We sell 1:5 radio-controlled cars that race outdoors, and the small servos we fit now strip their gears. We need our own large-scale steering servo with metal gears; the cars already carry a servo saver on the horn.

1. Torque: 30 kg·cm (2.94 N·m) at stall on 6 V, and 0.74 N·m lasting. Our longest horn is 30 mm, so the shaft also sees 98 N sideways.
2. Speed: 300°/s at 6 V. Travel: 90° each way from neutral. A false signal must not drive the steering much past that.
3. Mounting: it drops through an opening in the servo plate, 65 × 33 mm with ends rounded to a 31 mm radius, and is held by four M4 screws on a 67.5 × 22 mm pattern. Room: 84 mm along the plate, 46 mm below it.
4. Output: on the lengthwise centre line, 15 mm from the pattern's centre. Our horn has 17 V-shaped teeth, 9.2 mm across, and an M3 screw. It grips from 14 to 19 mm above the plate.
5. Connection: 4.8 to 6 V and the steering pulse from the receiver, through a three-way Futaba J type plug. The lead is at least 280 mm long and survives a 20 N pull.
6. Environment: mud, rain and hosing down, IP65, −10 to 60 °C.
7. Mass: 210 g at most.
8. Service: worn gears can be changed with a screwdriver, without soldering.
9. Volume: 10,000 a year. Factory cost: 25 US dollars at most.

**Design reasoning**

The brief fixes three load cases. At stall the output gives 2.94 N·m. A 30 mm horn turns that into 98 N across the shaft, above the case. For long spells the servo holds 0.74 N·m, and then the problem is heat. The body has to pass a 65 × 33 mm opening, so I draw it 64 × 32 mm with ends of 30.7 mm radius, and tabs of 76 mm overall rest on the plate.

**Fitting 228:1 into 64 mm**

A brushed iron-core can motor, Ø24.4 × 27, gives 20 mN·m at 4.5 A and turns at 11,400 rpm. A brushless motor would last longer, but it needs a three-phase driver, and the 25 dollars have to pay for hardened gears. 300°/s is 50 rpm, so the ratio must be about 228.

Three stages would need 6.1:1 each. At module 0.6, a last pinion of 14 teeth would then want a wheel of 86 teeth, 52 mm across, in a 32 mm body. So I use four stages: 12:56, 13:55 and 14:54 at module 0.4, then 14:42 at 0.6. Set out in a row, their centres add up to 3 × 13.6 + 16.8 = 57.6 mm. With the motor's radius and the output wheel's that makes about 83 mm, which is too long. I fold the train onto three lines instead. Gears 1 and 3 share a pin at x = 1.8, and gear 2 sits over the motor at x = 15.4. The output is at x = −15, where the horn wants it.

Gear 2 then needs a bearing exactly where the motor pinion is. The deck carries a small bridge over that pinion, with a bush in its top, and wheel 2 is a hollow bell that covers the bridge. It is an awkward part, but it saves a fourth axis.

With 0.12 Ω in lead, fuse, bridge and shunt, the motor's 1.333 Ω draws 6 / 1.453 = 4.13 A at stall and gives 18.4 mN·m. If the gears pass 71%, the output gets 18.4 × 228 × 0.71 = 2.98 N·m. That leaves 1% over, with a cold motor.

**The last mesh decides the steel**

At stall the last mesh carries 2.94 / 0.0126 = 233 N over 5 mm of face. The flank pressure is √(233 / (5 × 8.4) × 4/3) × 2.49 × 190, about 1,290 MPa. Brass won't bear that, so the output wheel and its pinion are case-hardened 16MnCr5. Stage 3 comes out as high, so wheel 3 is hardened too. All three compound pinions are steel. Wheels 1 and 2 and the motor pinion are drawn in brass, which is cheaper to cut and needs no hardening or grinding.

The output shaft is brass as well. At the spline root, Ø7.9 round the M3 hole, stall torque makes only 31 MPa, and brass doesn't rust where the horn leaves it wet. Shaft and wheel in one piece would mean turning a 26 mm steel bar down to 9.2 mm and protecting the spline. Instead the wheel is pressed onto an 11.04 mm seat. Over the 2.5 mm between the chamfers and at a friction of 0.12, stall torque needs about 51 MPa there; 0.03 mm of real interference gives well over 100. Two flats on the neck below key the wheel if the press ever slips.

Two ball bearings stand 17.6 mm apart, on both sides of the wheel. The horn load acts 8.1 mm above the upper one, which sees 98 × 25.7 / 17.6 = 143 N from the horn and 138 N from the mesh, 281 N together. I choose a 10 × 15 × 3 above, because it passes over the spline, and an 8 × 14 × 4 below.

The shared middle pin is only Ø3. The last mesh alone bends it to 248 × 9.1 × 7.9 / 17 / 2.65, about 400 MPa, so it is a hardened needle roller. It floats between two blind bush seats with 0.4 mm of end room.

A Ø3 pin in the output wheel meets ribs in the cover at 95°, 5° past the travel. At stall it presses with 2.94 / 0.0092 = 320 N, so the ribs have buttresses and round seats. Under the shaft, a 5 kΩ potentiometer is driven through an acetal coupler with four pressed ribs, so that it adds no lash to the control loop.

**Heat out, water out**

At 0.74 N·m, a quarter of stall, the motor takes about 4.13 / 4 = 1.03 A and makes 1.03² × 1.33 = 1.4 W. An all-plastic case would be cheaper but would keep that heat in. I make the middle of the case from aluminium 6063-T6, with a cradle bored to 24.5 mm and heat-conducting silicone round the can. Its outside is about 5,100 mm²; at 10 W/m²K that means a rise of some 27 K. Milling it from solid would waste most of the block, so it is an extrusion, sawn to length, with only the end faces, the bore, the end reliefs and the lead notch machined.

Gear cover, deck and bottom cover are moulded in PA6-GF30. At 10,000 a year the tools pay back, and the cover's tabs, ribs and bosses cost nothing extra per piece. Moulding alone won't hold gear centres, so the seats for bearings and bushes are cut afterwards, in one set-up with the holes for the two dowels that align cover and deck.

Every joint has its own rubber. Two soft gaskets, 1.05 mm thick, are squeezed to 0.8 at the ends of the aluminium, and hard lands stop the squeeze there. An O-ring lies between deck and cover, another round the shaft on a Ø9.9 track, and four small ones under the screw heads. The shaft ring is squeezed only 12%, to keep friction low.

The lead is a flat ribbon with Ø1.5 cores. It leaves through a rubber relief in a notch of the aluminium. Water could creep along the ribbon's grooves, so a polyurethane bead closes them on the relief's inner flange, and that bead also takes a tug. Behind it the cores arch to the board with slack.

One board lies across the bottom, soldered straight to the motor's tabs, with an H-bridge and a resettable fuse. Three thin wires rise to the potentiometer in a loop, so that board or deck can be lifted.

**Putting it together**

The motor, with its pinion on, is screwed under the deck, and a peg lets it in one way round only. The deck drops into the case. Gear 1 slides under the bridge and the pin follows; then gear 2, the output and gear 3 go in from above. The cover closes them in. Potentiometer, lead, board and bottom cover go in from below, and four 2.5 × 45 screws run from the bottom cover into the gear cover and clamp the whole stack. For service those four come out and the cover lifts off the gears. The motor is soldered to the board and bonded into the case, so a screwdriver alone won't change it or the pinion pressed on it.

**Check against the brief**

1. Stall torque: 2.98 N·m calculated for a cold motor, to be tested, since the 71% is an estimate. Missed when hot: at 60 °C the copper has about 1.54 Ω, which leaves 2.6 N·m. The faster winding under 2 has to make that up too, and the firmware's 4.5 A limit has to rise with it. Lasting torque: to be tested for heat. Side load: 281 N at the upper bearing, and about 335 N when the stalled servo leans on a stop, to be confirmed against the supplier's static rating.
2. Speed: 11,400 / 228.5 is 299°/s before friction, so narrowly missed; by how much is to be tested. The motor needs a faster winding, chosen once the friction is measured; it will draw more than 4.1 A at stall. Travel: met, ±90° with stops at 95°. At full speed the rotor brings some 0.36 J to the stops; the force on ribs and teeth has to be worked out, then tested.
3. Mounting: opening, pattern and room met, screw heads open. The body clears the opening by about 0.5 mm a side, the tabs span 76 mm and 41 mm lies below the plate. The M4 screws need socket heads of Ø7, which clear the cover's wall by only 0.15 mm; Ø8 pan heads would foul it. Please tell us whether you can use socket heads; if not, the wall must be cut back there. The lead's soft sleeve stands 4.2 mm past the case and is too thick to fold into the gap, so that end has to go in first, with the servo tilted.
4. Output: position and M3 thread met; the spline runs from 14 to 19.6 mm. I have assumed 90° flutes 0.65 mm deep, to be checked on a horn before the broach is ordered. A wide flat hub would rub on the cover if the boss were flush with the shaft's collar, so the boss ends 0.3 mm below it.
5. Connection: plug type met, but 4.1 A at stall is above the 3 A usual for such contacts, so their heating is to be tested, and with it the motor's, in which a stall makes 4.13² × 1.33 = 23 W. After 2 s of stall the board's firmware therefore cuts the current back to what holds 0.74 N·m, which is 1.03 A with the present motor and more with the faster one. In 2 s the present motor takes up 46 J. Spread over its 15 g rotor, at 0.45 J/gK, that is about 7 K, but the copper gets hotter first. Whether motor and contacts stand such stalls one after another at 60 °C is to be tested, and the time is shortened if they don't. Lead about 320 mm, met. The 20 N pull is to be tested. On 4.8 V a stall leaves at least 4.4 V at the board, so its 3.3 V regulator has to be chosen to work with 1.1 V to spare; that and the response to the pulse are to be tested with the firmware.
6. IP65 and the temperature range: to be tested.
7. Mass: I budgeted 165 g and the pieces add up to about 185 g. That is over my budget but within 210 g, so met by estimate.
8. Service: met for the output and gears 1 to 3. Missed for the motor pinion, which is pressed onto the soldered and bonded motor. The motor must plug into contacts on the board and sit in heat-conducting paste instead of the bond, so that it comes out with its pinion. Only 1.4 mm is free under the board, so the contacts' height has to be worked out, as well as their resistance and the board's hold at that end.
9. Volume: the moulds and the extrusion suit it. Cost: not costed; pieces, tools and assembly have to be priced against the 25 dollars. The brushed motor, brass where loads allow, moulded covers and the extruded case serve it.

One more weak spot is wheel 2. Its brass flanks see about 660 MPa at stall and half that at the lasting load. Half-hard brass begins to yield in such a contact at roughly 550 MPa, so wheel 2 has to be hardened steel, like wheel 3. Wear of all the gears is to be checked in a life test.

The model that follows still has the slower motor, soldered and bonded in, and wheel 2 in brass. These changes have to be made, the firmware with its stall limit has to be written, and all of them have to be tested before we release the servo to you.

design.py (build123d, millimetres) builds the pieces and their assembly, and ends with product, the parts list, where each made piece names the folder of its shop programs. Its other words: bodies: what moves as one, the first standing still; joins: how the copies of a body hold; joints: a tree, each at 0 in the pose drawn; couples: gears, screws, belts and cables; cables: drawn only; order: each copy with the way it comes from, and how far; show: about six seconds of the product at work; in_place: wound, tied or threaded where it sits; yearly: how many are made in a year; spec: the ratings, loads, sizes and flows of such a product; drives: what moves each axis; tolerances: datums, sizes and fits that matter, by piece. Part 1 of 2:

FILE: design.py
"""Giant-scale metal-gear servo, 30 kg cm, sealed."""

import math

from build123d import *


# Case: two flat sides and two round ends. The case parts share the middle of the bottom face as their origin.
LENGTH, WIDTH, HEIGHT = 64, 32, 55
END_R, CORNER_R = 30.7, 1.5
END_X = LENGTH / 2 - END_R
DRAFT, CORE_DRAFT = 1, 0.7
LEAD_IN, ROOT_R = 0.3, 0.5
BOTTOM_TOP, CASE_BOTTOM, CASE_TOP, DECK_BOTTOM, DECK_TOP = 3.2, 4, 33.3, 34.1, 36.4
SCREW_X, SCREW_Y = 25.4, 11.8
SCREWS = [(i * SCREW_X, j * SCREW_Y) for i in (-1, 1) for j in (-1, 1)]
SCREW_D, SCREW_L, SCREW_PILOT, SCREW_CLEAR, SCREW_SEAT = 2.5, 45, 2.2, 2.7, 2.1

# Gear train, 228:1, greased: module, teeth of the pinion, teeth of the wheel, the pinion's profile shift (the wheel has the opposite)
STAGE_1, STAGE_2, STAGE_3, STAGE_4 = (0.4, 12, 56, 0.3), (0.4, 13, 55, 0.5), (0.4, 14, 54, 0.5), (0.6, 14, 42, 0.3)
BACKLASH, PRESSURE_ANGLE = 0.03, 20
TOPPING_SHIFT = 0.35  # teeth that are shifted further are topped, so that their hardened tips keep a land of 0.45 module
OUTPUT_X = -15
MIDDLE_X = OUTPUT_X + STAGE_4[0] * (STAGE_4[1] + STAGE_4[2]) / 2
MOTOR_X = MIDDLE_X + STAGE_1[0] * (STAGE_1[1] + STAGE_1[2]) / 2
MOTOR_PINION_Z, MOTOR_PINION_W, MOTOR_PINION_BORE = 34.6, 3, 2
WHEEL_1_Z, WHEEL_1_W, PINION_1_W, SEAT_1 = 35.2, 1.8, 3.1, 4.5
WHEEL_2_Z, WHEEL_2_W, PINION_2_W, SEAT_2 = 37.4, 2.3, 3.6, 4.5
BELL_D, BELL_BORE, BELL_H, BELL_TOP = 13, 11, 7.8, 2.5  # the hollow hub of wheel 2
WHEEL_3_W, PINION_3_W, SEAT_3 = 3, 5.5, 7
PINION_3_Z = WHEEL_1_Z + WHEEL_1_W + PINION_1_W
WHEEL_3_Z = PINION_3_Z + PINION_3_W
PRESS, THRUST, BORE_BREAK = 0.04, 0.2, 0.2  # a stub's oversize, how far it stands out of its wheel, the bores' chamfer
PIN_D, BUSH_BORE, MIDDLE_PIN_L = 3, 3.03, 19.8  # the middle pin is a needle roller, length h13, and floats between two blind seats
ARBOR_L = 3  # gear 2 is overhung, so it runs on journals of its own in two bushes
PINION_BORE = 3.05  # closes by 0.015 when the stub is pressed into its wheel
BUSH_D, BUSH_L, BUSH_PRESS, BUSH_BOSS_D = 5, 3.2, 0.05, 8  # the bushes are knurled outside
DECK_BUSH_Z, COVER_BUSH_Z = WHEEL_1_Z - BUSH_L, 49

# Output: a brass shaft in two ball bearings, and a case-hardened gear that is pressed onto its seat and keyed by the flats of its neck
OUTPUT_Z, OUTPUT_W, SEAT_4 = 40.2, 5, 11
NECK_D, NECK_FLATS, FLATS_L, FLATS_PLAY = 9.4, 8.2, 2, 0.1
SPLINE_TOP, SPLINE_D, SPLINE_TEETH, SPLINE_CHAMFER = 60.6, 9.2, 17, 0.5  # for a giant-servo horn with 17 V teeth
FLUTE_ANGLE, FLUTE_DEPTH, FLUTE_ROOT = 90, 0.65, 0.2
COLLAR_D = 9.9  # the O-ring's track, which the bearing passes without touching
COLLAR_LEAD = (0.15, 0.5)  # eases the shaft through the O-ring
HORN_SCREW_D, HORN_TAP_DRILL, HORN_SINK_D = 3, 2.5, 3.4  # M3 horn screw
HORN_THREAD_L, HORN_DRILL_L = 6, 8
UPPER_BEARING, UPPER_BEARING_Z = (10, 15, 3), 49  # 61700: bore, outside, width
LOWER_BEARING, LOWER_BEARING_Z = (8, 14, 4), 30.9  # MR148
BEARING_PRESS, JOURNAL_PLAY, END_PLAY = 0.05, 0.01, 0.2  # the outer rings are pressed into cover and deck, the shaft is a g6 push fit
RING_RELIEF, RING_LAND = 0.2, 1.1  # each seat's shoulder touches the outer ring only
SHAFT_Z = LOWER_BEARING_Z + 0.1
COUPLER_L, COUPLER_W, COUPLER_H, COUPLER_PLAY, COUPLER_SLOT_DEPTH = 6, 3.6, 3, 0.2, 3.4
COUPLER_RIB_D, COUPLER_RIB_PITCH, RIB_PRESS, FLATS_PRESS = 1, 2.2, 0.1, 0.05
STOP_PIN_D, STOP_PIN_L, STOP_PIN_R, STOP_PIN_Z = 3, 8, 9.2, 40.8  # a grooved pin, whose ridges grip in a drilled and hardened hole
TRAVEL, STOP_ANGLE = 90, 95  # each way from neutral

# Gear cover
TAB_Z, TAB_T, TAB_SPAN, TAB_R = 41, 5, 76, 1.5
MOUNT_X, MOUNT_Y, MOUNT_D, MOUNT_SLOT = 33.75, 11, 5, 4
TAB_POCKET = (3.4, 13, 2.8)  # cores the tab out from below
ROOF_Z, ROOF_EDGE_R, EDGE_R, TAB_EDGE_R = 52.6, 0.9, 0.4, 0.3
CONE_Z, CONE_RUN = 47.3, 4.4
STEP_X, STEP_RUN, STEP_Z, SLOPE_END_Z = 21, 1.5, 51, 47.2
RAISE = 1  # ring, tongue and label pad stand so far above the roof
BOSS_D, RING_D, SHAFT_HOLE_D = 18.7, 22, 10.4
HORN_GAP = 0.3  # the boss ends so far below the shaft's collar, so that a wide flat hub doesn't rub
TONGUE_HALF, TONGUE_END_X, TONGUE_BEVEL, TONGUE_RAMP, TONGUE_BLEND_R = 5, 3.6, 1, 1.6, 14
PAD_X0, PAD_X1, PAD_HALF0, PAD_HALF1, PAD_R, PAD_DRAFT = 8.4, 24, 13.2, 9.7, 1.2, 20
LABEL_MARGIN, LABEL_RECESS, LABEL_X, LABEL_D, LABEL_T = 1, 0.15, 15.5, 10.5, 0.1
COVER_WALL, ROOF_WALL = 2, 1.8
SHAFT_SEAL_D, SHAFT_SEAL_W, SHAFT_SEAL_LIP, SHAFT_SEAL_CORD = 11.65, 1.35, 0.6, 1  # a closed groove: 12% squeeze, 66% full
SHAFT_SEAL_Z = HEIGHT - HORN_GAP - SHAFT_SEAL_LIP - SHAFT_SEAL_W
HOUSING_Z, SCREW_BOSS_D, SCREW_RELIEF, SCREW_HOLE_TOP = 49.3, 4.8, 3, 48
WHEEL_CLEAR = 0.45  # the screw bosses are cut back round the output wheel
STOP_RIB_T, STOP_RIB_Z, STOP_RIB_Y, STOP_SEAT, STOP_BUTTRESS_Y, STOP_BUTTRESS_L = 3, 45.8, 7.6, 0.5, 9.7, 6.6  # the stop pin lands in a round seat

# Middle case
CASE_INSET, CASE_END_INSET = 0.4, 0.8
SIDE_WALL, END_WALL = 1.3, 1.9
GROOVES, GROOVE_PITCH, GROOVE_W, GROOVE_DEPTH = 7, 5.2, 1.4, 0.6  # cooling grooves in each end, the pitch in degrees
CRADLE_D, CRADLE_WALL, CRADLE_GAP, CRADLE_WEB_X = 24.5, 1.2, 43, 9  # bored, and bonded to the motor's can to take its heat; the gap in degrees to each side
CHANNEL_D, CHANNEL_WALL, CHANNEL_MOUTH, PROFILE_R = 3, 1.2, 1.9, 0.4
CHANNEL_TURNS = (45, 75)  # where the channels open, at the shaft end and at the motor end
RELIEF_W, RELIEF_DEPTH = 17, 2.6  # the cradle is cut back at both ends, for deck and board
NOTCH_W, NOTCH_H = 6.2, 2.9  # for the strain relief

# Seals and registers
SEAL_OUTSIDE, SEAL_T, SEAL_R = (0.1, 0.4), 1.05, 0.4  # the two case seals: set in at the sides and at the ends, squeezed to 0.8
SEAL_INSIDE, SEAL_ROOM = (1.5, 2.25), 0.2
LAND_INSETS = [inset + SEAL_ROOM for inset in SEAL_INSIDE]
COVER_SEAL_INSET, COVER_SEAL_CORD, SEAL_GROOVE_W, SEAL_GROOVE_DEPTH = 1.35, 1, 1.2, 0.78
HEAD_SEAL_BORE, HEAD_SEAL_CORD, HEAD_SEAL_RECESS_D, HEAD_SEAL_DEPTH = 2.5, 0.7, 4.1, 0.55
LIP_T, LIP_H, LIP_DRAFT, LIP_PLAY, LIP_END_X = 1.1, 1.2, 3, 0.25, 6
LIP_INSETS = (CASE_INSET + SIDE_WALL + LIP_PLAY, CASE_END_INSET + END_WALL + LIP_PLAY)
DOWELS = [(-5.6, -12.2), (-5.6, 12.2)]  # they set the cover on the deck; their holes are cut in one set-up with the seats of bearings and bushes
DOWEL_D, DOWEL_L, DOWEL_FREE, DOWEL_HOLE_L, DOWEL_BOSS_D, DOWEL_PAD_D = 2, 6, 2.02, 4, 4.4, 3.6  # m6, a light press in the deck, and captive between two blind holes

# Gear deck
DECK_FLOOR_Z, DECK_RIM, DECK_PAD_D, DECK_RIB_T = 34.9, 3.2, 5.6, 1.2
DECK_HOUSING_D, DECK_HOUSING_Z = 17.6, 29.2
BRIDGE_D, BRIDGE_Z, BRIDGE_ROOF, BRIDGE_POST_D, BRIDGE_CLEAR, BRIDGE_WINDOW_D = 10, 38.2, 1.5, 7.6, 0.5, 8.5
BRIDGE_TOP = WHEEL_2_Z + BELL_H - BELL_TOP - THRUST
DECK_BUSHES = [(MIDDLE_X, 0, DECK_BUSH_Z), (MOTOR_X, 0, BRIDGE_TOP - BUSH_L)]
COVER_BUSHES = [(MIDDLE_X, 0, COVER_BUSH_Z), (MOTOR_X, 0, COVER_BUSH_Z)]
SHUT_OFF_DRAFT, MOTOR_RING_D, MOTOR_PAD_D, POT_BOSS_D, POT_PILOT = 3.5, 10.6, 5.5, 4.6, 1.85
MOTOR_SCREW_SINK_D, MOTOR_SCREW_SINK = 5.4, 0.3
MOTOR_KEY_R, MOTOR_KEY_D, MOTOR_KEY_L, MOTOR_KEY_HOLE = 7, 1.8, 1.4, 2.3  # a peg in the motor's third hole lets it in one way round only

# Bottom cover
BOTTOM_END_INSET, BOTTOM_DRAFT, BOTTOM_EDGE_R = 0.35, 2, 0.5
BOTTOM_FLOOR = 1.5
HEAD_NOTCH_W, HEAD_NOTCH_WALL = 5.6, 1
MOTOR_END_RELIEF = 0.5  # two screw bosses are cut back under the motor's rim
BOARD_POSTS, BOARD_POST_D = [(-19, -11), (-19, 11)], 2  # far from the motor, so that the board can bend to suit a long one

# Motor, potentiometer and board
MOTOR_D, MOTOR_L, MOTOR_FACE_Z = 24.4, 27, 31.1
ROTOR_D, ROTOR_L, ROTOR_GAP = 16.5, 18, 0.3
MOTOR_BOSS_D, MOTOR_BOSS_H, MOTOR_SHAFT_D, MOTOR_SHAFT_L, MOTOR_KNURL_D = 7, 1.6, 2, 6.6, 2.03
MOTOR_SCREW_Y, MOTOR_SCREW_L, MOTOR_THREAD_L = 8.5, 6, 3  # M2.5
MOTOR_TAB_Y, MOTOR_TAB = 8.8, (1.8, 0.4, 2)
POT_D, POT_H, POT_BUSH_D, POT_BUSH_H, POT_FACE_Z = 13, 6, 5, 1.5, 29
POT_SHAFT_D, POT_FLATS, POT_EAR_Y, POT_EAR_W, POT_EAR_T, POT_EAR_Z = 3, 1.6, 10.8, 5, 0.8, 25.3
POT_SCREW_D, POT_SCREW_L, POT_EAR_HOLE = 2.2, 8, 2.4
POT_LUG_X, POT_LUG_PITCH, POT_LUG = 4, 2.54, (0.4, 1.2, 3)
BOARD_T, BOARD_X0, BOARD_X1, BOARD_W, BOARD_NECK, BOARD_END_R, BOARD_CORNER, BOARD_R = 1.2, -24.5, 3, 25, 15, 11.3, (3.5, 5), 1
BOARD_Z = MOTOR_FACE_Z - MOTOR_L - BOARD_T
BOARD_BOSS_HOLE, BOARD_TAB_HOLE, LEAD_HOLE, WIRE_HOLE = 7.6, 2, 1, 0.8
PITCH = 2.54
LEAD_PADS = [(-13.5, k * PITCH) for k in (-1, 0, 1)]  # ground, supply, pulse
POT_PADS = [(-13 + k * PITCH, 10.8) for k in (-1, 0, 1)]  # 3.3 V, wiper, ground

# Lead, strain relief and plug
CORE_D, LEAD_Z = 1.5, 5.5
WAY_D, WAY_SLIT, GRIP_SQUEEZE = 1.3, 0.8, 0.35  # the relief squeezes each core, and is squeezed in its notch
WIRE_D, WIRE_PITCH, WIRE_BEND, WIRE_LOOP_Z = 0.9, 1.2, 4.2, 19  # the potentiometer's wires
FLANGE_W, FLANGE_H, FLANGE_T = 7.4, 3.5, 0.9
ANCHOR_W, ANCHOR_H, ANCHOR_X = 10, 4.8, -27.6  # the inner flange
BEAD_L, BEAD_W, BEAD_H, BEAD_PITCHES = 3, 8, 2.6, (1.6, 2.2)  # sealant on the inner flange, in which the parted cores fan out
LEAD_BEND, ARCH = 4.5, 2.8  # the cores' slack is an arch between bead and board
SLEEVE_END_X, SLEEVE_ROOT, SLEEVE_TIP = -36.2, (6.6, 3.4, 0.6), (5.9, 2.9, 1.4)  # width, height, corner radius
PLUG_L, PLUG_W, PLUG_T, PLUG_KEY, PLUG_CHAMFER = 14.3, 8, 2.7, (1, 0.9), 0.5  # Futaba J, three ways at 2.54 mm
PLUG_GRIP, PLUG_STEP, PLUG_MARK = 4.8, 0.15, (2, 1.2, 0.15)  # the housing is narrower ahead of its grip, which has a shallow notch
SOCKET_L, SOCKET_W, SOCKET_HOLE, PLUG_NOSE = 11, 1.8, 0.9, 1
PLUG_AT, PLUG_TURN = (66, -32.4, 3), 4.5
# The lead as it lies: x, y, z of the red core, and the ribbon's roll (0: black on top, 90: black to the left)
LEAD_PATH = [(-38, -3.4, 4.4, 10), (-35.9, -9.2, 3.3, -20), (-33, -14.6, 2.8, -25), (-29.4, -19.2, 2.5, -20), (-24, -21.6, 2.4, 5), (-16, -23.4, 2.3, 20), (-5.4, -26.2, 1.9, 50), (2.5, -30.3, 1.6, 119),
             (8.8, -37, 2, 140), (14, -44.2, 2.2, 150), (18.7, -50.5, 2.3, 165), (27, -52, 2.3, 168), (38, -52, 2.3, 165), (46, -53.8, 2.3, 160), (52.5, -55.8, 2.2, 155), (58.5, -53.2, 2, 145),
             (65, -45.8, 1.6, 120), (72.4, -37.6, 0.8, 90), (81.8, -27.2, 0.8, 90), (88.7, -21.8, 1.7, 55), (97, -15.8, 1.9, 40), (104, -9, 2, 35), (106.7, -2.5, 2.2, 20), (106, 7, 2.3, 0),
             (102.8, 15.2, 2.2, -25), (96.5, 16.4, 1.9, -45), (89, 16.4, 1.4, -75), (81.4, 17.6, 1.9, -135), (73.7, 16.6, 2.2, -155), (64.5, 13.7, 2.2, -165), (55, 9, 2.3, -168), (49.2, 3.2, 2.3, -172),
             (46, -6.3, 2.3, -180), (45.6, -14.8, 2.2, -165), (48.5, -24.4, 2.2, -160), (53.5, -31, 2.3, -175), (59.5, -32.4, 2.6, -225)]

UP = (Align.CENTER, Align.CENTER, Align.MIN)
DOWN = (Align.CENTER, Align.CENTER, Align.MAX)
ABOVE, BELOW, FLIP = [0, 0, 1], [0, 0, -1], (180, 0, 0)


def plan(z=0.0, inset=0.0, end_inset=None, corner=CORNER_R):
    """The case's outline at height z, set in at the sides and at the ends."""
    half, radius = WIDTH / 2 - inset, END_R - (inset if end_inset is None else end_inset)
    x = END_X + math.sqrt(radius**2 - half**2)
    with BuildSketch(Plane.XY.offset(z)) as outline:
        with BuildLine():
            Line((-x, -half), (x, -half))
            RadiusArc((x, -half), (x, half), -radius)
            Line((x, half), (-x, half))
            RadiusArc((-x, half), (-x, -half), -radius)
        make_face()
        fillet(outline.vertices(), corner)
    return outline.sketch


def corners(sketch):
    """The vertices at which a sketch's outline turns sharply."""
    def sharp(vertex):
        a, b = [e.tangent_at(0 if (e @ 0 - Vector(vertex)).length < 1e-5 else 1) for e in sketch.edges() if vertex in e.vertices()]
        return abs(a.dot(b)) < 0.95
    return sketch.vertices().filter_by(sharp)


def band(z, inset, width):
    """A strip all round the case."""
    with BuildSketch(Plane.XY.offset(z)) as strip:
        add(plan(inset=inset))
        add(plan(inset=inset + width), mode=Mode.SUBTRACT)
    return strip.sketch


def corner_bosses(z, d):
    """Bosses of diameter d round the four screws, run out into the corners of the case."""
    run = WIDTH / 2 - SCREW_Y + 1
    with BuildSketch(Plane.XY.offset(z)) as bosses:
        with GridLocations(2 * SCREW_X + run, 2 * SCREW_Y + run, 2, 2):
            RectangleRounded(d + run, d + run, d / 2)
    return bosses.sketch


def land(z):
    """The face of deck and bottom cover that seats on the middle case and limits the seal's squeeze; it is notched at the screws."""
    with BuildSketch(Plane.XY.offset(z)) as face:
        add(plan(0, *LAND_INSETS))
        add(screw_notches(0, CHANNEL_D), mode=Mode.SUBTRACT)
    return face.sketch


def screw_notches(z, width):
    with BuildSketch(Plane.XY.offset(z)) as notches:
        with GridLocations(2 * SCREW_X + 2 * width, 2 * SCREW_Y, 2, 2):
            SlotCenterToCenter(2 * width, width)
    return notches.sketch


def case_lips(z, gap=0.0):
    """The lips that centre deck and bottom cover in the middle case; they stop short of screw channels and cradle, and leave a gap for the lead."""
    side, end = LIP_INSETS
    with BuildSketch(Plane.XY.offset(z)) as lips:
        add(plan(0, side, end))
        add(plan(0, side + LIP_T, end + LIP_T), mode=Mode.SUBTRACT)
        add(corner_bosses(0, HEAD_NOTCH_W + 2 * HEAD_NOTCH_WALL + 1), mode=Mode.SUBTRACT)
        with Locations(((LIP_END_X + SCREW_X) / 2, 0)):
            Rectangle(SCREW_X - LIP_END_X, WIDTH, mode=Mode.SUBTRACT)
        if gap:
            with Locations((-LENGTH / 2, 0)):
                Rectangle(LENGTH / 4, gap, mode=Mode.SUBTRACT)
    return lips.sketch


def pinion_of(stage):
    """Module, teeth and profile shift."""
    return stage[0], stage[1], stage[3]


def wheel_of(stage):
    return stage[0], stage[2], -stage[3]


def tip_d(module, teeth, shift):
    return module * (teeth + 2 + 2 * min(shift, TOPPING_SHIFT))


def teeth_outline(module, teeth, shift):
    """Involute spur teeth, with a tooth on +X."""
    alpha, pitch_r = math.radians(PRESSURE_ANGLE), module * teeth / 2
    base_r, root_r, tip_r = pitch_r * math.cos(alpha), pitch_r - module * (1.25 - shift), tip_d(module, teeth, shift) / 2
    thickness = module * (math.pi / 2 + 2 * shift * math.tan(alpha)) - BACKLASH
    start_r, step = max(base_r, root_r), 2 * math.pi / teeth

    def flank(r, k, side):
        roll = math.acos(min(base_r / r, 1))
        turn = k * step + side * (thickness / (2 * pitch_r) + math.tan(alpha) - alpha - math.tan(roll) + roll)
        return r * math.cos(turn), r * math.sin(turn)

    with BuildSketch() as gear:
        with BuildLine():
            for k in range(teeth):
                for side in (-1, 1):
                    if start_r > root_r:
                        Line(flank(root_r, k, side), flank(start_r, k, side))
                    ThreePointArc(*[flank(r, k, side) for r in (start_r, (start_r + tip_r) / 2, tip_r)])
                RadiusArc(flank(tip_r, k, -1), flank(tip_r, k, 1), -tip_r)
                RadiusArc(flank(root_r, k, 1), flank(root_r, k + 1, -1), -root_r)
        make_face()
    return gear.sketch


def spline_outline():
    """The corners of the serration: straight flanks between a narrow root and the land of each tooth."""
    root, slope = SPLINE_D / 2 - FLUTE_DEPTH, math.radians(FLUTE_ANGLE / 2)
    foot, way = Vector(root, FLUTE_ROOT / 2), Vector(math.cos(slope), math.sin(slope))
    run = math.sqrt(foot.dot(way) ** 2 + (SPLINE_D / 2) ** 2 - foot.length**2) - foot.dot(way)
    tip = foot + way * run
    flute = [Vector(tip.X, -tip.Y), Vector(foot.X, -foot.Y), foot, tip]
    return [tuple(corner.rotate(Axis.Z, (k + 0.5) * 360 / SPLINE_TEETH))[:2] for k in range(SPLINE_TEETH) for corner in flute]


def flatted(z, d, flats):
    """A round with two flats, which lie along X."""
    with BuildSketch(Plane.XY.offset(z)) as section:
        Circle(d / 2)
        Rectangle(2 * d, flats, mode=Mode.INTERSECT)
    return section.sketch


def bearing_seat(size):
    """The room for an outer ring, from its shoulder at z = 0 up, and under it the relief for the inner ring."""
    _, outside, width = size
    with BuildPart() as seat:
        Cylinder((outside - BEARING_PRESS) / 2, width, align=UP)
        Cylinder(outside / 2 - RING_LAND, RING_RELIEF, align=DOWN)
    return seat.part


def tongue(z, spread, end_x):
    """The tongue on the roof, which flares into the ring round the shaft."""
    half, reach = TONGUE_HALF + spread, RING_D / 2 - 0.2 + TONGUE_BLEND_R
    rise, radius = TONGUE_HALF + TONGUE_BLEND_R, TONGUE_BLEND_R - spread
    run = math.sqrt(reach**2 - rise**2)
    x, y = OUTPUT_X + run - run * radius / reach, rise - rise * radius / reach
    with BuildSketch(Plane.XY.offset(z)) as outline:
        with BuildLine() as side:
            Polyline((end_x, 0), (end_x, half), (OUTPUT_X + run, half))
            TangentArc((OUTPUT_X + run, half), (x, y), tangent=(-1, 0))
            Polyline((x, y), (OUTPUT_X, y), (OUTPUT_X, 0))
            mirror(side.line, Plane.XZ)
        make_face()
    return outline.sketch


def label_pad(z, inset=0.0):
    with BuildSketch(Plane.XY.offset(z)) as pad:
        Polygon((PAD_X0, -PAD_HALF0), (PAD_X1, -PAD_HALF1), (PAD_X1, PAD_HALF1), (PAD_X0, PAD_HALF0), align=None)
        if inset:
            offset(amount=-inset)
        fillet(pad.vertices().group_by(Axis.X)[-1], PAD_R)
        fillet(pad.vertices().group_by(Axis.X)[0], PAD_R / 2)
    return pad.sketch


def hood(z, wall=0.0, roof=0.0):
    """The cover's body from height z up, or with wall and roof the room inside it: a cone at the shaft end, a step and a slope at the motor end."""
    top, cone_r, beyond = ROOF_Z - roof, END_R - wall * 1.25, 2
    lean, fall = CONE_RUN / (ROOF_Z - CONE_Z), (STEP_Z - SLOPE_END_Z) / (LENGTH / 2 - STEP_X - STEP_RUN)
    with BuildPart() as body:
        extrude(plan(z, wall), top - z, taper=DRAFT)
        with BuildSketch(Plane.YZ.offset(-END_X)):
            rim = cone_r - (top + beyond - CONE_Z) * lean
            Polygon((cone_r + beyond * lean, CONE_Z - beyond), (END_R + beyond, CONE_Z - beyond), (END_R + beyond, top + beyond), (rim, top + beyond), align=None)
        revolve(axis=Axis((-END_X, 0, 0), (0, 0, 1)), revolution_arc=180, mode=Mode.SUBTRACT)
        with BuildSketch(Plane.XZ):
            x, far = STEP_X - wall / 2, LENGTH / 2 + beyond
            Polygon((x, top), (x + STEP_RUN, STEP_Z - roof), (far, STEP_Z - roof - fall * (far - x - STEP_RUN)), (far, top + beyond), (x, top + beyond), align=None)
        extrude(amount=WIDTH, both=True, mode=Mode.SUBTRACT)
        if not wall:
            fillet(body.edges().group_by(Axis.Z)[-1].filter_by(Axis.X, reverse=True), ROOF_EDGE_R + EDGE_R)
        sides = body.faces().filter_by(lambda f: f.geom_type == GeomType.PLANE and abs(f.normal_at().Y) > 0.99)
        fillet(sides.edges().filter_by(lambda e: e.bounding_box().min.Z > TAB_Z + 1), ROOT_R if wall else ROOF_EDGE_R)
    return body.part


def make_gear_cover():
    top, bearing_top = ROOF_Z + RAISE, UPPER_BEARING_Z + UPPER_BEARING[2]
    ceiling, stop = ROOF_Z - ROOF_WALL / 2, math.radians(STOP_ANGLE)
    stop_x, stop_y = OUTPUT_X - STOP_PIN_R * math.cos(stop), STOP_PIN_R * math.sin(stop)
    with BuildPart() as cover:
        add(hood(TAB_Z))
        extrude(plan(TAB_Z), DECK_TOP - TAB_Z, taper=DRAFT)
        # mounting tabs
        with BuildPart() as tabs:
            with BuildSketch(Plane.XY.offset(TAB_Z)):
                RectangleRounded(TAB_SPAN, WIDTH, TAB_R)
            extrude(amount=TAB_T, taper=DRAFT)
            fillet(tabs.edges().group_by(Axis.Z)[-1], TAB_EDGE_R)
        with BuildSketch(Plane.XY.offset(TAB_Z)):
            with GridLocations(2 * MOUNT_X, 2 * MOUNT_Y, 2, 2):
                Circle(MOUNT_D / 2)
            with GridLocations(TAB_SPAN, 2 * MOUNT_Y, 2, 2):
                Rectangle(TAB_SPAN - 2 * MOUNT_X, MOUNT_SLOT)
        extrude(amount=TAB_T + 1, taper=-CORE_DRAFT, mode=Mode.SUBTRACT)
        with BuildSketch(Plane.XY.offset(TAB_Z)):
            with GridLocations((TAB_SPAN + LENGTH) / 2 - 1, 0, 2, 1):
                RectangleRounded(*TAB_POCKET[:2], 0.8)
        extrude(amount=TAB_POCKET[2], taper=DRAFT, mode=Mode.SUBTRACT)
        # ring, tongue, shaft boss and label pad
        loft([tongue(ROOF_Z, TONGUE_BEVEL, TONGUE_END_X + TONGUE_RAMP), tongue(top, 0, TONGUE_END_X)], ruled=True)
        with BuildPart() as ring:
            with BuildSketch(Plane.XY.offset(ROOF_Z - RAISE / 2)):
                with Locations((OUTPUT_X, 0)):
                    Circle(RING_D / 2)
            extrude(amount=1.5 * RAISE, taper=3 * DRAFT)
            fillet(ring.edges().group_by(Axis.Z)[-1], TAB_EDGE_R)
        with BuildSketch(Plane.XY.offset(top)):
            with Locations((OUTPUT_X, 0)):
                Circle(BOSS_D / 2)
        extrude(amount=HEIGHT - HORN_GAP - top, taper=5 * DRAFT)
        fillet(cover.edges().group_by(Axis.Z)[-1], LEAD_IN)
        with BuildPart() as pad:
            extrude(label_pad(top), SLOPE_END_Z + 2 - top, taper=-PAD_DRAFT)
            fillet(pad.edges().group_by(Axis.Z)[-1], EDGE_R)
            with Locations((0, 0, ROOF_Z - RAISE / 2)):
                Box(2 * STEP_X - 2, WIDTH, ROOF_Z, align=DOWN, mode=Mode.SUBTRACT)
        extrude(label_pad(top, LABEL_MARGIN), -LABEL_RECESS, mode=Mode.SUBTRACT)
        # the gear room, with bosses for screws, dowels and bushes, the bearing's housing and the stop ribs
        add(hood(DECK_TOP, COVER_WALL, ROOF_WALL), mode=Mode.SUBTRACT)
        with BuildPart():
            extrude(corner_bosses(DECK_TOP, SCREW_BOSS_D), ceiling - DECK_TOP, taper=-CORE_DRAFT)
            with BuildSketch(Plane.XY.offset(DECK_TOP)):
                with Locations(*DOWELS):
                    Circle(DOWEL_BOSS_D / 2)
            extrude(amount=ceiling - DECK_TOP, taper=-CORE_DRAFT)
            with BuildSketch(Plane.XY.offset(DECK_TOP)):
                with Locations((OUTPUT_X, 0)):
                    Circle(tip_d(*wheel_of(STAGE_4)) / 2 + WHEEL_CLEAR)
            extrude(amount=ceiling - DECK_TOP, taper=CORE_DRAFT, mode=Mode.SUBTRACT)
            with BuildSketch(Plane.XY.offset(HOUSING_Z)):
                with Locations((OUTPUT_X, 0)):
                    Circle(BOSS_D / 2)
            extrude(amount=ceiling - HOUSING_Z, taper=-DRAFT)
            with BuildSketch(Plane.XY.offset(HOUSING_Z)):
                with Locations((MIDDLE_X, 0), (MOTOR_X, 0)):
                    Circle(BUSH_BOSS_D / 2)
            extrude(amount=ceiling - HOUSING_Z, taper=-DRAFT)
            with BuildSketch(Plane.XY.offset(STOP_RIB_Z)):
                face_x = stop_x + STOP_PIN_D / 2 - STOP_SEAT
                with Locations(*[(face_x + STOP_RIB_T / 2, side * (STOP_RIB_Y + WIDTH / 2) / 2) for side in (-1, 1)]):
                    Rectangle(STOP_RIB_T, WIDTH / 2 - STOP_RIB_Y)
                with Locations(*[(face_x + STOP_BUTTRESS_L / 2, side * STOP_BUTTRESS_Y) for side in (-1, 1)]):
                    Rectangle(STOP_BUTTRESS_L, STOP_RIB_T)
                with Locations((stop_x, -stop_y), (stop_x, stop_y)):
                    Circle(STOP_PIN_D / 2, mode=Mode.SUBTRACT)
            extrude(amount=ceiling - STOP_RIB_Z, taper=-CORE_DRAFT)
            add(hood(DECK_TOP, COVER_WALL / 2, ROOF_WALL / 2), mode=Mode.INTERSECT)
        with Locations(Location((OUTPUT_X, 0, bearing_top), FLIP)):
            add(bearing_seat(UPPER_BEARING), mode=Mode.SUBTRACT)
        with Locations((OUTPUT_X, 0, bearing_top)):
            Cylinder(SHAFT_HOLE_D / 2, HEIGHT - bearing_top, align=UP, mode=Mode.SUBTRACT)
        with Locations((OUTPUT_X, 0, SHAFT_SEAL_Z)):
            Cylinder(SHAFT_SEAL_D / 2, SHAFT_SEAL_W, align=UP, mode=Mode.SUBTRACT)
        with Locations(*COVER_BUSHES):
            Cylinder(BUSH_D / 2, BUSH_L, align=UP, mode=Mode.SUBTRACT)
        with Locations(*[Location((x, y, DECK_TOP), FLIP) for x, y in DOWELS]):
            CounterSinkHole(DOWEL_FREE / 2, DOWEL_FREE / 2 + BORE_BREAK, DOWEL_HOLE_L, 90)
        with BuildSketch(Plane.XY.offset(DECK_TOP)):
            with Locations(*SCREWS):
                Circle(SCREW_PILOT / 2)
        extrude(amount=SCREW_HOLE_TOP - DECK_TOP, taper=CORE_DRAFT, mode=Mode.SUBTRACT)
        with Locations((OUTPUT_X, 0, HOUSING_Z)):
            seat_r = (UPPER_BEARING[1] - BEARING_PRESS) / 2
            Cone(seat_r + LEAD_IN, seat_r, LEAD_IN, align=UP, mode=Mode.SUBTRACT)
        with Locations(*[(x, y, DECK_TOP) for x, y in SCREWS]):
            Cylinder(SCREW_CLEAR / 2, SCREW_RELIEF, align=UP, mode=Mode.SUBTRACT)
            with Locations((0, 0, SCREW_RELIEF)):
                Cone(SCREW_CLEAR / 2, SCREW_CLEAR / 2 - 2 * LEAD_IN, 2 * LEAD_IN, align=UP, mode=Mode.SUBTRACT)
    return cover.part


def tray(floor, top, insets, boss_d):
    """The hollow of deck and bottom cover, between the screw bosses."""
    with BuildPart() as hollow:
        with BuildSketch(Plane.XY.offset(floor)) as outline:
            add(plan(0, *insets))
            add(corner_bosses(0, boss_d), mode=Mode.SUBTRACT)
            fillet(corners(outline), 1.5 * ROOT_R)
        extrude(amount=top - floor)
        fillet(hollow.edges().group_by(Axis.Z)[0], ROOT_R)
    return hollow.part


def make_gear_deck():
    motor_screws = [(MOTOR_X, side * MOTOR_SCREW_Y) for side in (-1, 1)]
    pot_screws = [(OUTPUT_X, side * POT_EAR_Y) for side in (-1, 1)]
    with BuildPart() as deck:
        # a tray: the land sits on the middle case, the rim carries the cover
        extrude(plan(DECK_BOTTOM), DECK_TOP - DECK_BOTTOM, taper=DRAFT)
        extrude(land(CASE_TOP), DECK_BOTTOM - CASE_TOP)
        add(tray(DECK_FLOOR_Z, DECK_TOP, (DECK_RIM, DECK_RIM), DECK_PAD_D), mode=Mode.SUBTRACT)
        extrude(band(DECK_TOP, COVER_SEAL_INSET - SEAL_GROOVE_W / 2, SEAL_GROOVE_W), -SEAL_GROOVE_DEPTH, mode=Mode.SUBTRACT)
        with BuildSketch(Plane.XY.offset(DECK_FLOOR_Z)):
            with Locations(*DOWELS):
                Circle(DOWEL_PAD_D / 2)
        extrude(amount=DECK_TOP - DECK_FLOOR_Z)
        with BuildSketch(Plane.XY.offset(DECK_TOP)):
            add(band(0, COVER_WALL + LIP_PLAY, DECK_RIM - COVER_WALL - LIP_PLAY))
            add(corner_bosses(0, DECK_PAD_D + 1), mode=Mode.SUBTRACT)
            with Locations(*DOWELS):
                Rectangle(DOWEL_BOSS_D + 1, DOWEL_BOSS_D + 1, mode=Mode.SUBTRACT)
        extrude(amount=LIP_H)
        chamfer(deck.edges().group_by(Axis.Z)[-1], BORE_BREAK)
        with BuildSketch(Plane.XY.offset(CASE_TOP)):
            add(case_lips(0))
            with Locations(*DOWELS):
                Rectangle(DOWEL_BOSS_D, DOWEL_BOSS_D, mode=Mode.SUBTRACT)
        extrude(amount=-LIP_H, taper=LIP_DRAFT)
        # underside: seats for motor, dowels, middle bush, lower bearing and potentiometer
        with BuildSketch(Plane.XY.offset(MOTOR_FACE_Z)):
            with Locations((MOTOR_X, 0)):
                Circle(MOTOR_RING_D / 2)
                Rectangle(DECK_RIB_T, 2 * MOTOR_SCREW_Y)
            with Locations((MOTOR_X + MOTOR_RING_D / 2, 0)):
                SlotCenterToCenter(2 * MOTOR_KEY_R - MOTOR_RING_D, MOTOR_KEY_HOLE)
            with Locations(*motor_screws):
                Circle(MOTOR_PAD_D / 2)
            with Locations(*DOWELS):
                Circle(DOWEL_PAD_D / 2)
            with Locations((MIDDLE_X, 0)):
                Circle(BUSH_BOSS_D / 2)
                Rectangle(MOTOR_X - MIDDLE_X, DECK_RIB_T, align=(Align.MIN, Align.CENTER))
        extrude(amount=CASE_TOP - MOTOR_FACE_Z)
        with Locations((MOTOR_X + MOTOR_KEY_R, 0, MOTOR_FACE_Z)):
            Cone(MOTOR_KEY_D / 2 - BORE_BREAK, MOTOR_KEY_D / 2, MOTOR_KEY_L, align=DOWN)
        with BuildSketch(Plane.XY.offset(DECK_HOUSING_Z)):
            with Locations((OUTPUT_X, 0)):
                Circle(DECK_HOUSING_D / 2)
        extrude(amount=CASE_TOP - DECK_HOUSING_Z, taper=-DRAFT)
        with BuildSketch(Plane.XY.offset(POT_EAR_Z)):
            with Locations(*pot_screws):
                Circle(POT_BOSS_D / 2)
        extrude(amount=CASE_TOP - POT_EAR_Z, taper=-DRAFT)
        # the bridge over the motor pinion, open toward wheel 1
        with BuildSketch(Plane.XY.offset(DECK_FLOOR_Z)):
            with Locations((MOTOR_X, 0)):
                Circle(BRIDGE_D / 2)
            with Locations((MIDDLE_X, 0)):
                Circle(tip_d(*wheel_of(STAGE_1)) / 2 + BRIDGE_CLEAR, mode=Mode.SUBTRACT)
        extrude(amount=BRIDGE_Z + BRIDGE_ROOF - DECK_FLOOR_Z, taper=DRAFT)
        with BuildSketch(Plane.XY.offset(BRIDGE_Z)):
            with Locations((MOTOR_X, 0)):
                Circle(BRIDGE_POST_D / 2)
        extrude(amount=BRIDGE_TOP - BRIDGE_Z, taper=CORE_DRAFT)
        add(pinion_room(), mode=Mode.SUBTRACT)
        # holes
        with Locations(*[(x, y, DECK_FLOOR_Z) for x, y in motor_screws]):
            Cylinder(MOTOR_SCREW_SINK_D / 2, MOTOR_SCREW_SINK, align=DOWN, mode=Mode.SUBTRACT)
        with Locations(*DECK_BUSHES):
            Cylinder(BUSH_D / 2, BUSH_L, align=UP, mode=Mode.SUBTRACT)
        with Locations((OUTPUT_X, 0, LOWER_BEARING_Z)):
            add(bearing_seat(LOWER_BEARING), mode=Mode.SUBTRACT)
        with Locations((OUTPUT_X, 0, DECK_FLOOR_Z)):
            seat_r = (LOWER_BEARING[1] - BEARING_PRESS) / 2
            Cone(seat_r, seat_r + LEAD_IN, LEAD_IN, align=DOWN, mode=Mode.SUBTRACT)
        with Locations((OUTPUT_X, 0, DECK_HOUSING_Z)):
            Cylinder(POT_BUSH_D / 2 + 0.05, LOWER_BEARING_Z - DECK_HOUSING_Z, align=UP, mode=Mode.SUBTRACT)
            Cone(POT_BUSH_D / 2 + LEAD_IN, POT_BUSH_D / 2, LEAD_IN, align=UP, mode=Mode.SUBTRACT)
        with Locations(*[(x, y, DECK_TOP) for x, y in DOWELS]):
            CounterSinkHole(DOWEL_D / 2, DOWEL_D / 2 + BORE_BREAK, DOWEL_HOLE_L, 90)
        with Locations(*[(x, y, POT_EAR_Z) for x, y in pot_screws]):
            Cylinder(POT_PILOT / 2, POT_SCREW_L, align=UP, mode=Mode.SUBTRACT)
        with Locations(*[(x, y, MOTOR_FACE_Z) for x, y in SCREWS + motor_screws]):
            Cylinder(SCREW_CLEAR / 2, DECK_TOP - MOTOR_FACE_Z, align=UP, mode=Mode.SUBTRACT)
    return deck.part


def pinion_room():
    """The deck's seat for the motor's boss, which runs on under the bridge; toward wheel 1 it widens into a window under the overhanging post."""
    r = MOTOR_BOSS_D / 2 + 0.02
    narrow = r - (BRIDGE_Z - DECK_FLOOR_Z) * math.tan(math.radians(SHUT_OFF_DRAFT))
    with BuildPart() as room:
        with BuildSketch(Plane.XZ.shift_origin((MOTOR_X, 0, 0))):
            Polygon((0, MOTOR_FACE_Z), (r + LEAD_IN, MOTOR_FACE_Z), (r, MOTOR_FACE_Z + LEAD_IN), (r, DECK_FLOOR_Z), (narrow, BRIDGE_Z), (0, BRIDGE_Z), align=None)
        revolve(axis=Axis((MOTOR_X, 0, 0), (0, 0, 1)))
        with BuildSketch(Plane.XY.offset(DECK_FLOOR_Z)) as window:
            with Locations((MOTOR_X, 0)):
                Circle(BRIDGE_WINDOW_D / 2)
            with Locations((MIDDLE_X, 0)):
                Circle(tip_d(*wheel_of(STAGE_1)) / 2 + BRIDGE_CLEAR + LEAD_IN, mode=Mode.INTERSECT)
        extrude(amount=BRIDGE_Z - DECK_FLOOR_Z, taper=SHUT_OFF_DRAFT)
        extrude(window.sketch, MOTOR_FACE_Z - DECK_FLOOR_Z, taper=-DRAFT)
    return room.part


def case_section(cradle_d=CRADLE_D):
    """The extruded section: grooved ends, the motor's cradle and four open screw channels."""
    with BuildSketch() as room:
        add(plan(0, CASE_INSET + SIDE_WALL, CASE_END_INSET + END_WALL))
        with BuildSketch(mode=Mode.SUBTRACT):
            with Locations((MOTOR_X, 0)):
                Circle(CRADLE_D / 2 + CRADLE_WALL)
            with Locations(((CRADLE_WEB_X + SCREW_X) / 2, 0)):
                Rectangle(SCREW_X - CRADLE_WEB_X, WIDTH)
            reach = LENGTH / 4
            Polygon((MOTOR_X, 0), *[(MOTOR_X + reach, side * reach * math.tan(math.radians(CRADLE_GAP))) for side in (-1, 1)], align=None, mode=Mode.SUBTRACT)
        add(corner_bosses(0, CHANNEL_D + 2 * CHANNEL_WALL), mode=Mode.SUBTRACT)
        with Locations((MOTOR_X, 0)):
            Circle(cradle_d / 2)
        for x, y in SCREWS:
            with Locations(Location((x, y), math.copysign(CHANNEL_TURNS[x > 0], -y))):
                Circle(CHANNEL_D / 2)
                Rectangle(CHANNEL_D + CHANNEL_WALL, CHANNEL_MOUTH, align=(Align.MIN, Align.CENTER))
        fillet(corners(room), PROFILE_R)
    with BuildSketch() as section:
        add(plan(0, CASE_INSET, CASE_END_INSET))
        for side in (-1, 1):
            with Locations((side * END_X, 0)):
                with PolarLocations(END_R - CASE_END_INSET, GROOVES, 90 - 90 * side - GROOVE_PITCH * (GROOVES - 1) / 2, GROOVE_PITCH * GROOVES):
                    RectangleRounded(2 * GROOVE_DEPTH, GROOVE_W, PROFILE_R, mode=Mode.SUBTRACT)
        add(room.sketch, mode=Mode.SUBTRACT)
    return section.sketch


def make_middle_case():
    with BuildPart() as case:
        with BuildSketch(Plane.XY.offset(CASE_BOTTOM)):
            add(case_section())
        extrude(amount=CASE_TOP - CASE_BOTTOM)
        with Locations((MOTOR_X - CRADLE_D / 2, 0, CASE_BOTTOM), (MOTOR_X - CRADLE_D / 2, 0, CASE_TOP)):
            Box(CRADLE_D / 2, RELIEF_W, 2 * RELIEF_DEPTH, mode=Mode.SUBTRACT)
        with Locations((-LENGTH / 2, 0, CASE_BOTTOM)):
            Box(4 * END_WALL, NOTCH_W, NOTCH_H, align=UP, mode=Mode.SUBTRACT)
    return case.part


def make_bottom_cover():
    with BuildPart() as bottom:
        extrude(plan(BOTTOM_TOP, 0, BOTTOM_END_INSET), -BOTTOM_TOP, taper=BOTTOM_DRAFT)
        fillet(bottom.edges().group_by(Axis.Z)[0], BOTTOM_EDGE_R)
        extrude(land(BOTTOM_TOP), CASE_BOTTOM - BOTTOM_TOP)
        add(tray(BOTTOM_FLOOR, CASE_BOTTOM, [inset + LIP_T for inset in LIP_INSETS], HEAD_NOTCH_W + 2 * HEAD_NOTCH_WALL), mode=Mode.SUBTRACT)
        with Locations((MOTOR_X, 0, CASE_BOTTOM)):
            Cylinder(CRADLE_D / 2 + LIP_PLAY, MOTOR_END_RELIEF, align=DOWN, mode=Mode.SUBTRACT)
        extrude(case_lips(CASE_BOTTOM, ANCHOR_W + 1), LIP_H, taper=LIP_DRAFT)
        with BuildSketch(Plane.XY.offset(BOTTOM_FLOOR)):
            with Locations(*BOARD_POSTS):
                Circle(BOARD_POST_D / 2)
        extrude(amount=BOARD_Z - BOTTOM_FLOOR, taper=DRAFT)
        # notches for the screw heads, open to the ends
        extrude(screw_notches(SCREW_SEAT, HEAD_NOTCH_W), -SCREW_SEAT, taper=-DRAFT, mode=Mode.SUBTRACT)
        with Locations(*[(x, y, SCREW_SEAT) for x, y in SCREWS]):
            Cylinder(HEAD_SEAL_RECESS_D / 2, HEAD_SEAL_DEPTH, align=UP, mode=Mode.SUBTRACT)
            Cylinder(SCREW_CLEAR / 2, CASE_BOTTOM - SCREW_SEAT, align=UP, mode=Mode.SUBTRACT)
    return bottom.part


def make_case_seal():
    """Soft rubber, 40 Shore A, so that the bottom cover stays flat between its screws."""
    with BuildPart() as seal:
        with BuildSketch():
            add(plan(0, *SEAL_OUTSIDE))
            add(plan(0, *SEAL_INSIDE), mode=Mode.SUBTRACT)
        extrude(amount=SEAL_T / 2, both=True)
        fillet(seal.faces().filter_by(Plane.XY).edges(), SEAL_R)
    return seal.part


def lead_way(x):
    """A lobe for each core of the ribbon."""
    with BuildSketch(Plane.YZ.offset(x)) as way:
        with GridLocations(CORE_D, 0, 3, 1):
            Circle(WAY_D / 2)
        Rectangle(2 * CORE_D, WAY_SLIT)
    return way.sketch


def make_strain_relief():
    """Its neck is squeezed in the case's notch; the flanges follow the round end wall. The origin is on the lead's axis, under the middle of the case."""
    outside, low = END_R - CASE_END_INSET, CASE_BOTTOM - LEAD_Z
    inside, root_x = outside - END_WALL, -END_X - outside - FLANGE_T
    with BuildPart() as relief:
        with BuildSketch(Plane.XY.offset(low)):
            with Locations((root_x, 0)):
                Rectangle(END_WALL, FLANGE_W, align=(Align.MIN, Align.CENTER))
            with Locations((-END_X, 0)):
                Circle(outside, mode=Mode.SUBTRACT)
        extrude(amount=FLANGE_H)
        with BuildSketch(Plane.XY.offset(low)):
            with Locations((ANCHOR_X, 0)):
                Rectangle(END_WALL, ANCHOR_W, align=(Align.MAX, Align.CENTER))
            with Locations((-END_X, 0)):
                Circle(inside, mode=Mode.INTERSECT)
        extrude(amount=ANCHOR_H)
        with Locations((root_x + FLANGE_T / 2, 0, low)):
            Box(END_WALL + FLANGE_T, NOTCH_W + 2 * GRIP_SQUEEZE, NOTCH_H + GRIP_SQUEEZE, align=(Align.MIN, Align.CENTER, Align.MIN))
        for x, size in ((root_x, SLEEVE_ROOT), (SLEEVE_END_X, SLEEVE_TIP)):
            with BuildSketch(Plane.YZ.offset(x)):
                RectangleRounded(*size)
        loft()
        extrude(lead_way(0), SLEEVE_END_X, mode=Mode.SUBTRACT)
    return relief.part


def make_lead_sealant():
    """A bead that closes the grooves of the ribbon, and is the knot that takes a tug. The origin is on the lead's axis, in the relief's inner face."""
    with BuildPart() as bead:
        with BuildSketch(Plane.YZ):
            RectangleRounded(BEAD_W, BEAD_H, BEAD_H / 3)
        extrude(amount=BEAD_L)
        fillet(bead.edges().group_by(Axis.X)[-1], LEAD_IN)
        for side in (-1, 0, 1):
            for x, pitch in zip((0, BEAD_L), BEAD_PITCHES):
                with BuildSketch(Plane.YZ.offset(x)):
                    with Locations((side * pitch, 0)):
                        Circle(CORE_D / 2)
            loft(mode=Mode.SUBTRACT)
    return bead.part


def shaft_profile():
    """Diameter and height at each corner of the output shaft, from its lower end to the spline's chamfer."""
    lower, upper, seat = LOWER_BEARING[0] - JOURNAL_PLAY, UPPER_BEARING[0] - JOURNAL_PLAY, SEAT_4 + PRESS
    foot, shoulder, track = LOWER_BEARING_Z + LOWER_BEARING[2], UPPER_BEARING_Z - END_PLAY, UPPER_BEARING_Z + UPPER_BEARING[2]
    return [(lower - 2 * LEAD_IN, SHAFT_Z), (lower, SHAFT_Z + LEAD_IN), (lower, foot), (NECK_D, foot), (NECK_D, OUTPUT_Z + FLATS_L), (seat - 2 * LEAD_IN, OUTPUT_Z + FLATS_L),
            (seat, OUTPUT_Z + FLATS_L + LEAD_IN), (seat, shoulder), (upper, shoulder), (upper, track), (COLLAR_D, track + LEAD_IN), (COLLAR_D, HEIGHT - COLLAR_LEAD[1]), (COLLAR_D - 2 * COLLAR_LEAD[0], HEIGHT),
            (SPLINE_D, HEIGHT), (SPLINE_D, SPLINE_TOP - SPLINE_CHAMFER), (SPLINE_D - 2 * SPLINE_CHAMFER, SPLINE_TOP)]


def make_output_shaft():
    """The origin is on its axis, level with the bottom of the case."""
    with BuildPart() as shaft:
        with BuildSketch(Plane.XZ):
            Polygon((0, SHAFT_Z), *[(d / 2, z) for d, z in shaft_profile()], (0, SPLINE_TOP), align=None)
        revolve(axis=Axis.Z)
        with BuildSketch(Plane.XY.offset(HEIGHT)):
            corner = spline_outline()
            for k in range(0, len(corner), 4):
                Polygon(*corner[k:k + 4][::-1], *[(1.1 * x, 1.1 * y) for x, y in (corner[k], corner[k + 3])], align=None)
        extrude(amount=SPLINE_TOP - HEIGHT, mode=Mode.SUBTRACT)
        with Locations((0, 0, OUTPUT_Z + FLATS_L)):
            with GridLocations(0, NECK_FLATS + NECK_D, 1, 2):
                Box(NECK_D, NECK_D, OUTPUT_Z + FLATS_L - SHAFT_Z, align=DOWN, mode=Mode.SUBTRACT)
        with BuildSketch(Plane.XY.offset(SHAFT_Z)):
            SlotOverall(COUPLER_L, COUPLER_W)
        extrude(amount=COUPLER_SLOT_DEPTH, mode=Mode.SUBTRACT)
        chamfer(shaft.faces().sort_by(Axis.Z)[0].inner_wires()[0].edges(), BORE_BREAK)
        with Locations((0, 0, SPLINE_TOP)):
            CounterSinkHole(HORN_SCREW_D / 2, HORN_SINK_D / 2, HORN_THREAD_L, 90)
            Hole(HORN_TAP_DRILL / 2, HORN_DRILL_L)
    return shaft.part


def make_output_gear():
    with BuildPart() as gear:
        extrude(teeth_outline(*wheel_of(STAGE_4)), OUTPUT_W)
        extrude(flatted(0, NECK_D + FLATS_PLAY, NECK_FLATS + FLATS_PLAY), OUTPUT_W, mode=Mode.SUBTRACT)
        with Locations((0, 0, OUTPUT_W)):
            CounterSinkHole(SEAT_4 / 2, SEAT_4 / 2 + BORE_BREAK, OUTPUT_W - FLATS_L, 90)
        with Locations((-STOP_PIN_R, 0, OUTPUT_W)):
            CounterSinkHole(STOP_PIN_D / 2, STOP_PIN_D / 2 + BORE_BREAK, counter_sink_angle=90)
    return gear.part


def wheel(stage, width, seat):
    """A plain wheel, bored for its pinion's stub."""
    with BuildPart() as disc:
        extrude(teeth_outline(*wheel_of(stage)), width)
        Hole(seat / 2)
        chamfer(disc.edges().filter_by(lambda e: e.is_closed), BORE_BREAK)
    return disc.part


def make_wheel_1():
    return wheel(STAGE_1, WHEEL_1_W, SEAT_1)


def make_wheel_2():
    """A bell that covers the deck's bridge."""
    with BuildPart() as bell:
        extrude(teeth_outline(*wheel_of(STAGE_2)), WHEEL_2_W)
        Cylinder(BELL_D / 2, BELL_H, align=UP)
        chamfer(bell.edges().group_by(Axis.Z)[-1], LEAD_IN)
        Cylinder(BELL_BORE / 2, BELL_H - BELL_TOP, align=UP, mode=Mode.SUBTRACT)
        with Locations((0, 0, BELL_H)):
            CounterSinkHole(SEAT_2 / 2, SEAT_2 / 2 + BORE_BREAK, counter_sink_angle=90)
    return bell.part


def make_wheel_3():
    return wheel(STAGE_3, WHEEL_3_W, SEAT_3)


def pinion(stage, width, seat, stub):
    """Teeth from z = 0 up, and under them the stub that is pressed into the wheel."""
    with BuildPart() as gear:
        Cylinder((seat + PRESS) / 2, stub, align=DOWN)
        chamfer(gear.edges().group_by(Axis.Z)[0], LEAD_IN)
        extrude(teeth_outline(*pinion_of(stage)), width)
        with Locations((0, 0, width)):
            CounterSinkHole(PINION_BORE / 2, PINION_BORE / 2 + BORE_BREAK, counter_sink_angle=90)
    return gear.part


def make_pinion_1():
    return pinion(STAGE_2, PINION_1_W, SEAT_1, WHEEL_1_W)

def make_pinion_2():
    """An arbor: teeth from z = 0 up, under them the stub that is pressed into the bell, and a journal at each end."""
    stub = BELL_TOP + THRUST
    with BuildPart() as arbor:
        with Locations((0, 0, -stub - ARBOR_L)):
            Cylinder(PIN_D / 2, 2 * ARBOR_L + stub + PINION_2_W, align=UP)
        chamfer(arbor.edges().filter_by(GeomType.CIRCLE), LEAD_IN)
        Cylinder((SEAT_2 + PRESS) / 2, stub, align=DOWN)
        chamfer(arbor.edges().filter_by(GeomType.CIRCLE).group_by(SortBy.RADIUS)[-1].sort_by(Axis.Z)[0], BORE_BREAK)
        extrude(teeth_outline(*pinion_of(STAGE_3)), PINION_2_W)
    return arbor.part


def make_pinion_3():
    return pinion(STAGE_4, PINION_3_W, SEAT_3, WHEEL_3_W + THRUST)


def make_motor_pinion():
    with BuildPart() as gear:
        extrude(teeth_outline(*pinion_of(STAGE_1)), MOTOR_PINION_W)
        Hole(MOTOR_PINION_BORE / 2)
        chamfer(gear.edges().filter_by(lambda e: e.is_closed), LEAD_IN)
    return gear.part


def make_pin_bush():
    with BuildPart() as bush:
        Cylinder((BUSH_D + BUSH_PRESS) / 2, BUSH_L, align=UP)
        Hole(BUSH_BORE / 2)
        chamfer(bush.edges().filter_by(GeomType.CIRCLE), LEAD_IN)
    return bush.part


def make_coupler():
    """Keys the potentiometer to the output shaft without lash: pressed into the slot on four ribs, and a light push fit on the flats."""
    with BuildPart() as rib:
        Cylinder(COUPLER_RIB_D / 2, COUPLER_H - 2 * LEAD_IN)
        chamfer(rib.edges().filter_by(GeomType.CIRCLE), LEAD_IN)
    with BuildPart() as key:
        with BuildSketch():
            SlotOverall(COUPLER_L - COUPLER_PLAY, COUPLER_W - COUPLER_PLAY)
        extrude(amount=COUPLER_H)
        chamfer(key.faces().filter_by(Plane.XY).edges(), LEAD_IN)
        with Locations((0, 0, COUPLER_H / 2)):
            with GridLocations(COUPLER_RIB_PITCH, COUPLER_W + RIB_PRESS - COUPLER_RIB_D, 2, 2):
                add(rib.part)
        extrude(flatted(0, POT_SHAFT_D, POT_FLATS - FLATS_PRESS), COUPLER_H, mode=Mode.SUBTRACT)
        chamfer([edge for end in key.faces().filter_by(Plane.XY) for hole in end.inner_wires() for edge in hole.edges()], BORE_BREAK)
    return key.part


# Bought parts


def make_potentiometer():
    """The origin is in its front face."""
    with BuildPart() as pot:
        Cylinder(POT_D / 2, POT_H, align=DOWN)
        Cylinder(POT_BUSH_D / 2, POT_BUSH_H, align=UP)
        with BuildSketch(Plane.XY.offset(POT_EAR_Z - POT_FACE_Z)):
            SlotCenterToCenter(2 * POT_EAR_Y, POT_EAR_W, rotation=90)
            with GridLocations(0, 2 * POT_EAR_Y, 1, 2):
                Circle(POT_EAR_HOLE / 2, mode=Mode.SUBTRACT)
        extrude(amount=-POT_EAR_T)
        with Locations(*[(POT_LUG_X, k * POT_LUG_PITCH, -POT_H) for k in (-1, 0, 1)]):
            Box(*POT_LUG, align=DOWN)
        with Locations((0, 0, POT_BUSH_H)):
            Hole(POT_SHAFT_D / 2 + 0.02, POT_BUSH_H + POT_H / 2)
    return pot.part


def make_potentiometer_shaft():
    with BuildPart() as shaft:
        with Locations((0, 0, -POT_H / 2)):
            Cylinder(POT_SHAFT_D / 2, POT_BUSH_H + POT_H / 2, align=UP)
        extrude(flatted(POT_BUSH_H, POT_SHAFT_D, POT_FLATS), SHAFT_Z + COUPLER_H - POT_FACE_Z - POT_BUSH_H)
        chamfer(shaft.edges().group_by(Axis.Z)[-1], LEAD_IN)
    return shaft.part


def make_motor():
    """Can, end cap and solder tabs. The origin is in its front face."""
    with BuildPart() as motor:
        Cylinder(MOTOR_D / 2, MOTOR_L, align=DOWN)
        fillet(motor.edges().group_by(Axis.Z)[-1], 0.8)
        chamfer(motor.edges().group_by(Axis.Z)[0], ROOT_R)
        Cylinder(MOTOR_BOSS_D / 2, MOTOR_BOSS_H, align=UP)
        with Locations((0, 0, -MOTOR_L)):
            Cylinder(MOTOR_BOSS_D / 2, MOTOR_BOSS_H, align=DOWN)
            with GridLocations(0, 2 * MOTOR_TAB_Y, 1, 2):
                Box(*MOTOR_TAB, align=DOWN)
        with GridLocations(0, 2 * MOTOR_SCREW_Y, 1, 2):
            Hole(SCREW_D / 2, MOTOR_THREAD_L)
        with Locations((MOTOR_KEY_R, 0, 0)):
            Hole(MOTOR_KEY_HOLE / 2, MOTOR_THREAD_L)
        with Locations((0, 0, MOTOR_BOSS_H)):
            Hole(MOTOR_SHAFT_D / 2 + 0.02, MOTOR_BOSS_H + MOTOR_L)
        with Locations((0, 0, -MOTOR_L / 2)):
            Cylinder(ROTOR_D / 2 + ROTOR_GAP, ROTOR_L + 4 * ROTOR_GAP, mode=Mode.SUBTRACT)
    return motor.part


def make_motor_rotor():
    with BuildPart() as rotor:
        with Locations((0, 0, -MOTOR_L)):
            Cylinder(MOTOR_SHAFT_D / 2, MOTOR_L + MOTOR_SHAFT_L, align=UP)
        with Locations((0, 0, -MOTOR_L / 2)):
            Cylinder(ROTOR_D / 2, ROTOR_L)
        with Locations((0, 0, MOTOR_PINION_Z - MOTOR_FACE_Z)):
            Cylinder(MOTOR_KNURL_D / 2, MOTOR_PINION_W - LEAD_IN, align=UP)  # knurled for the pinion
    return rotor.part


def bearing_ring(size, outer):
    bore, outside, width = size
    split_d = bore + 0.28 * (outside - bore)
    with BuildPart() as ring:
        Cylinder((outside if outer else split_d) / 2, width, align=UP)
        Hole((split_d + 0.4 if outer else bore) / 2)
    return ring.part


def make_upper_bearing_inner_ring():
    return bearing_ring(UPPER_BEARING, False)


def make_upper_bearing_outer_ring():
    return bearing_ring(UPPER_BEARING, True)


def make_lower_bearing_inner_ring():
    return bearing_ring(LOWER_BEARING, False)


def make_lower_bearing_outer_ring():
    return bearing_ring(LOWER_BEARING, True)


def dowel(d, length):
    with BuildPart() as pin:
        Cylinder(d / 2, length, align=UP)
        chamfer(pin.edges().filter_by(GeomType.CIRCLE), d / 10)
    return pin.part


def make_middle_pin():
    return dowel(PIN_D, MIDDLE_PIN_L)


def make_cover_dowel():
    return dowel(DOWEL_D, DOWEL_L)


def make_stop_pin():
    return dowel(STOP_PIN_D, STOP_PIN_L)


def pan_screw(d, length, head_d, head_h, point):
    """A pan head with a cross recess; point is the length and the diameter of its tip."""
    with BuildPart() as screw:
        Cylinder(head_d / 2, head_h, align=UP)
        fillet(screw.edges().group_by(Axis.Z)[-1], head_h / 2)
        Cylinder(d / 2, length - point[0], align=DOWN)
        with Locations((0, 0, -length)):
            Cone(point[1] / 2, d / 2, point[0], align=UP)
        with BuildSketch(Plane.XY.offset(head_h)):
            Rectangle(d, d / 4)
            Rectangle(d / 4, d)
        extrude(amount=-head_h / 2, mode=Mode.SUBTRACT)
    return screw.part
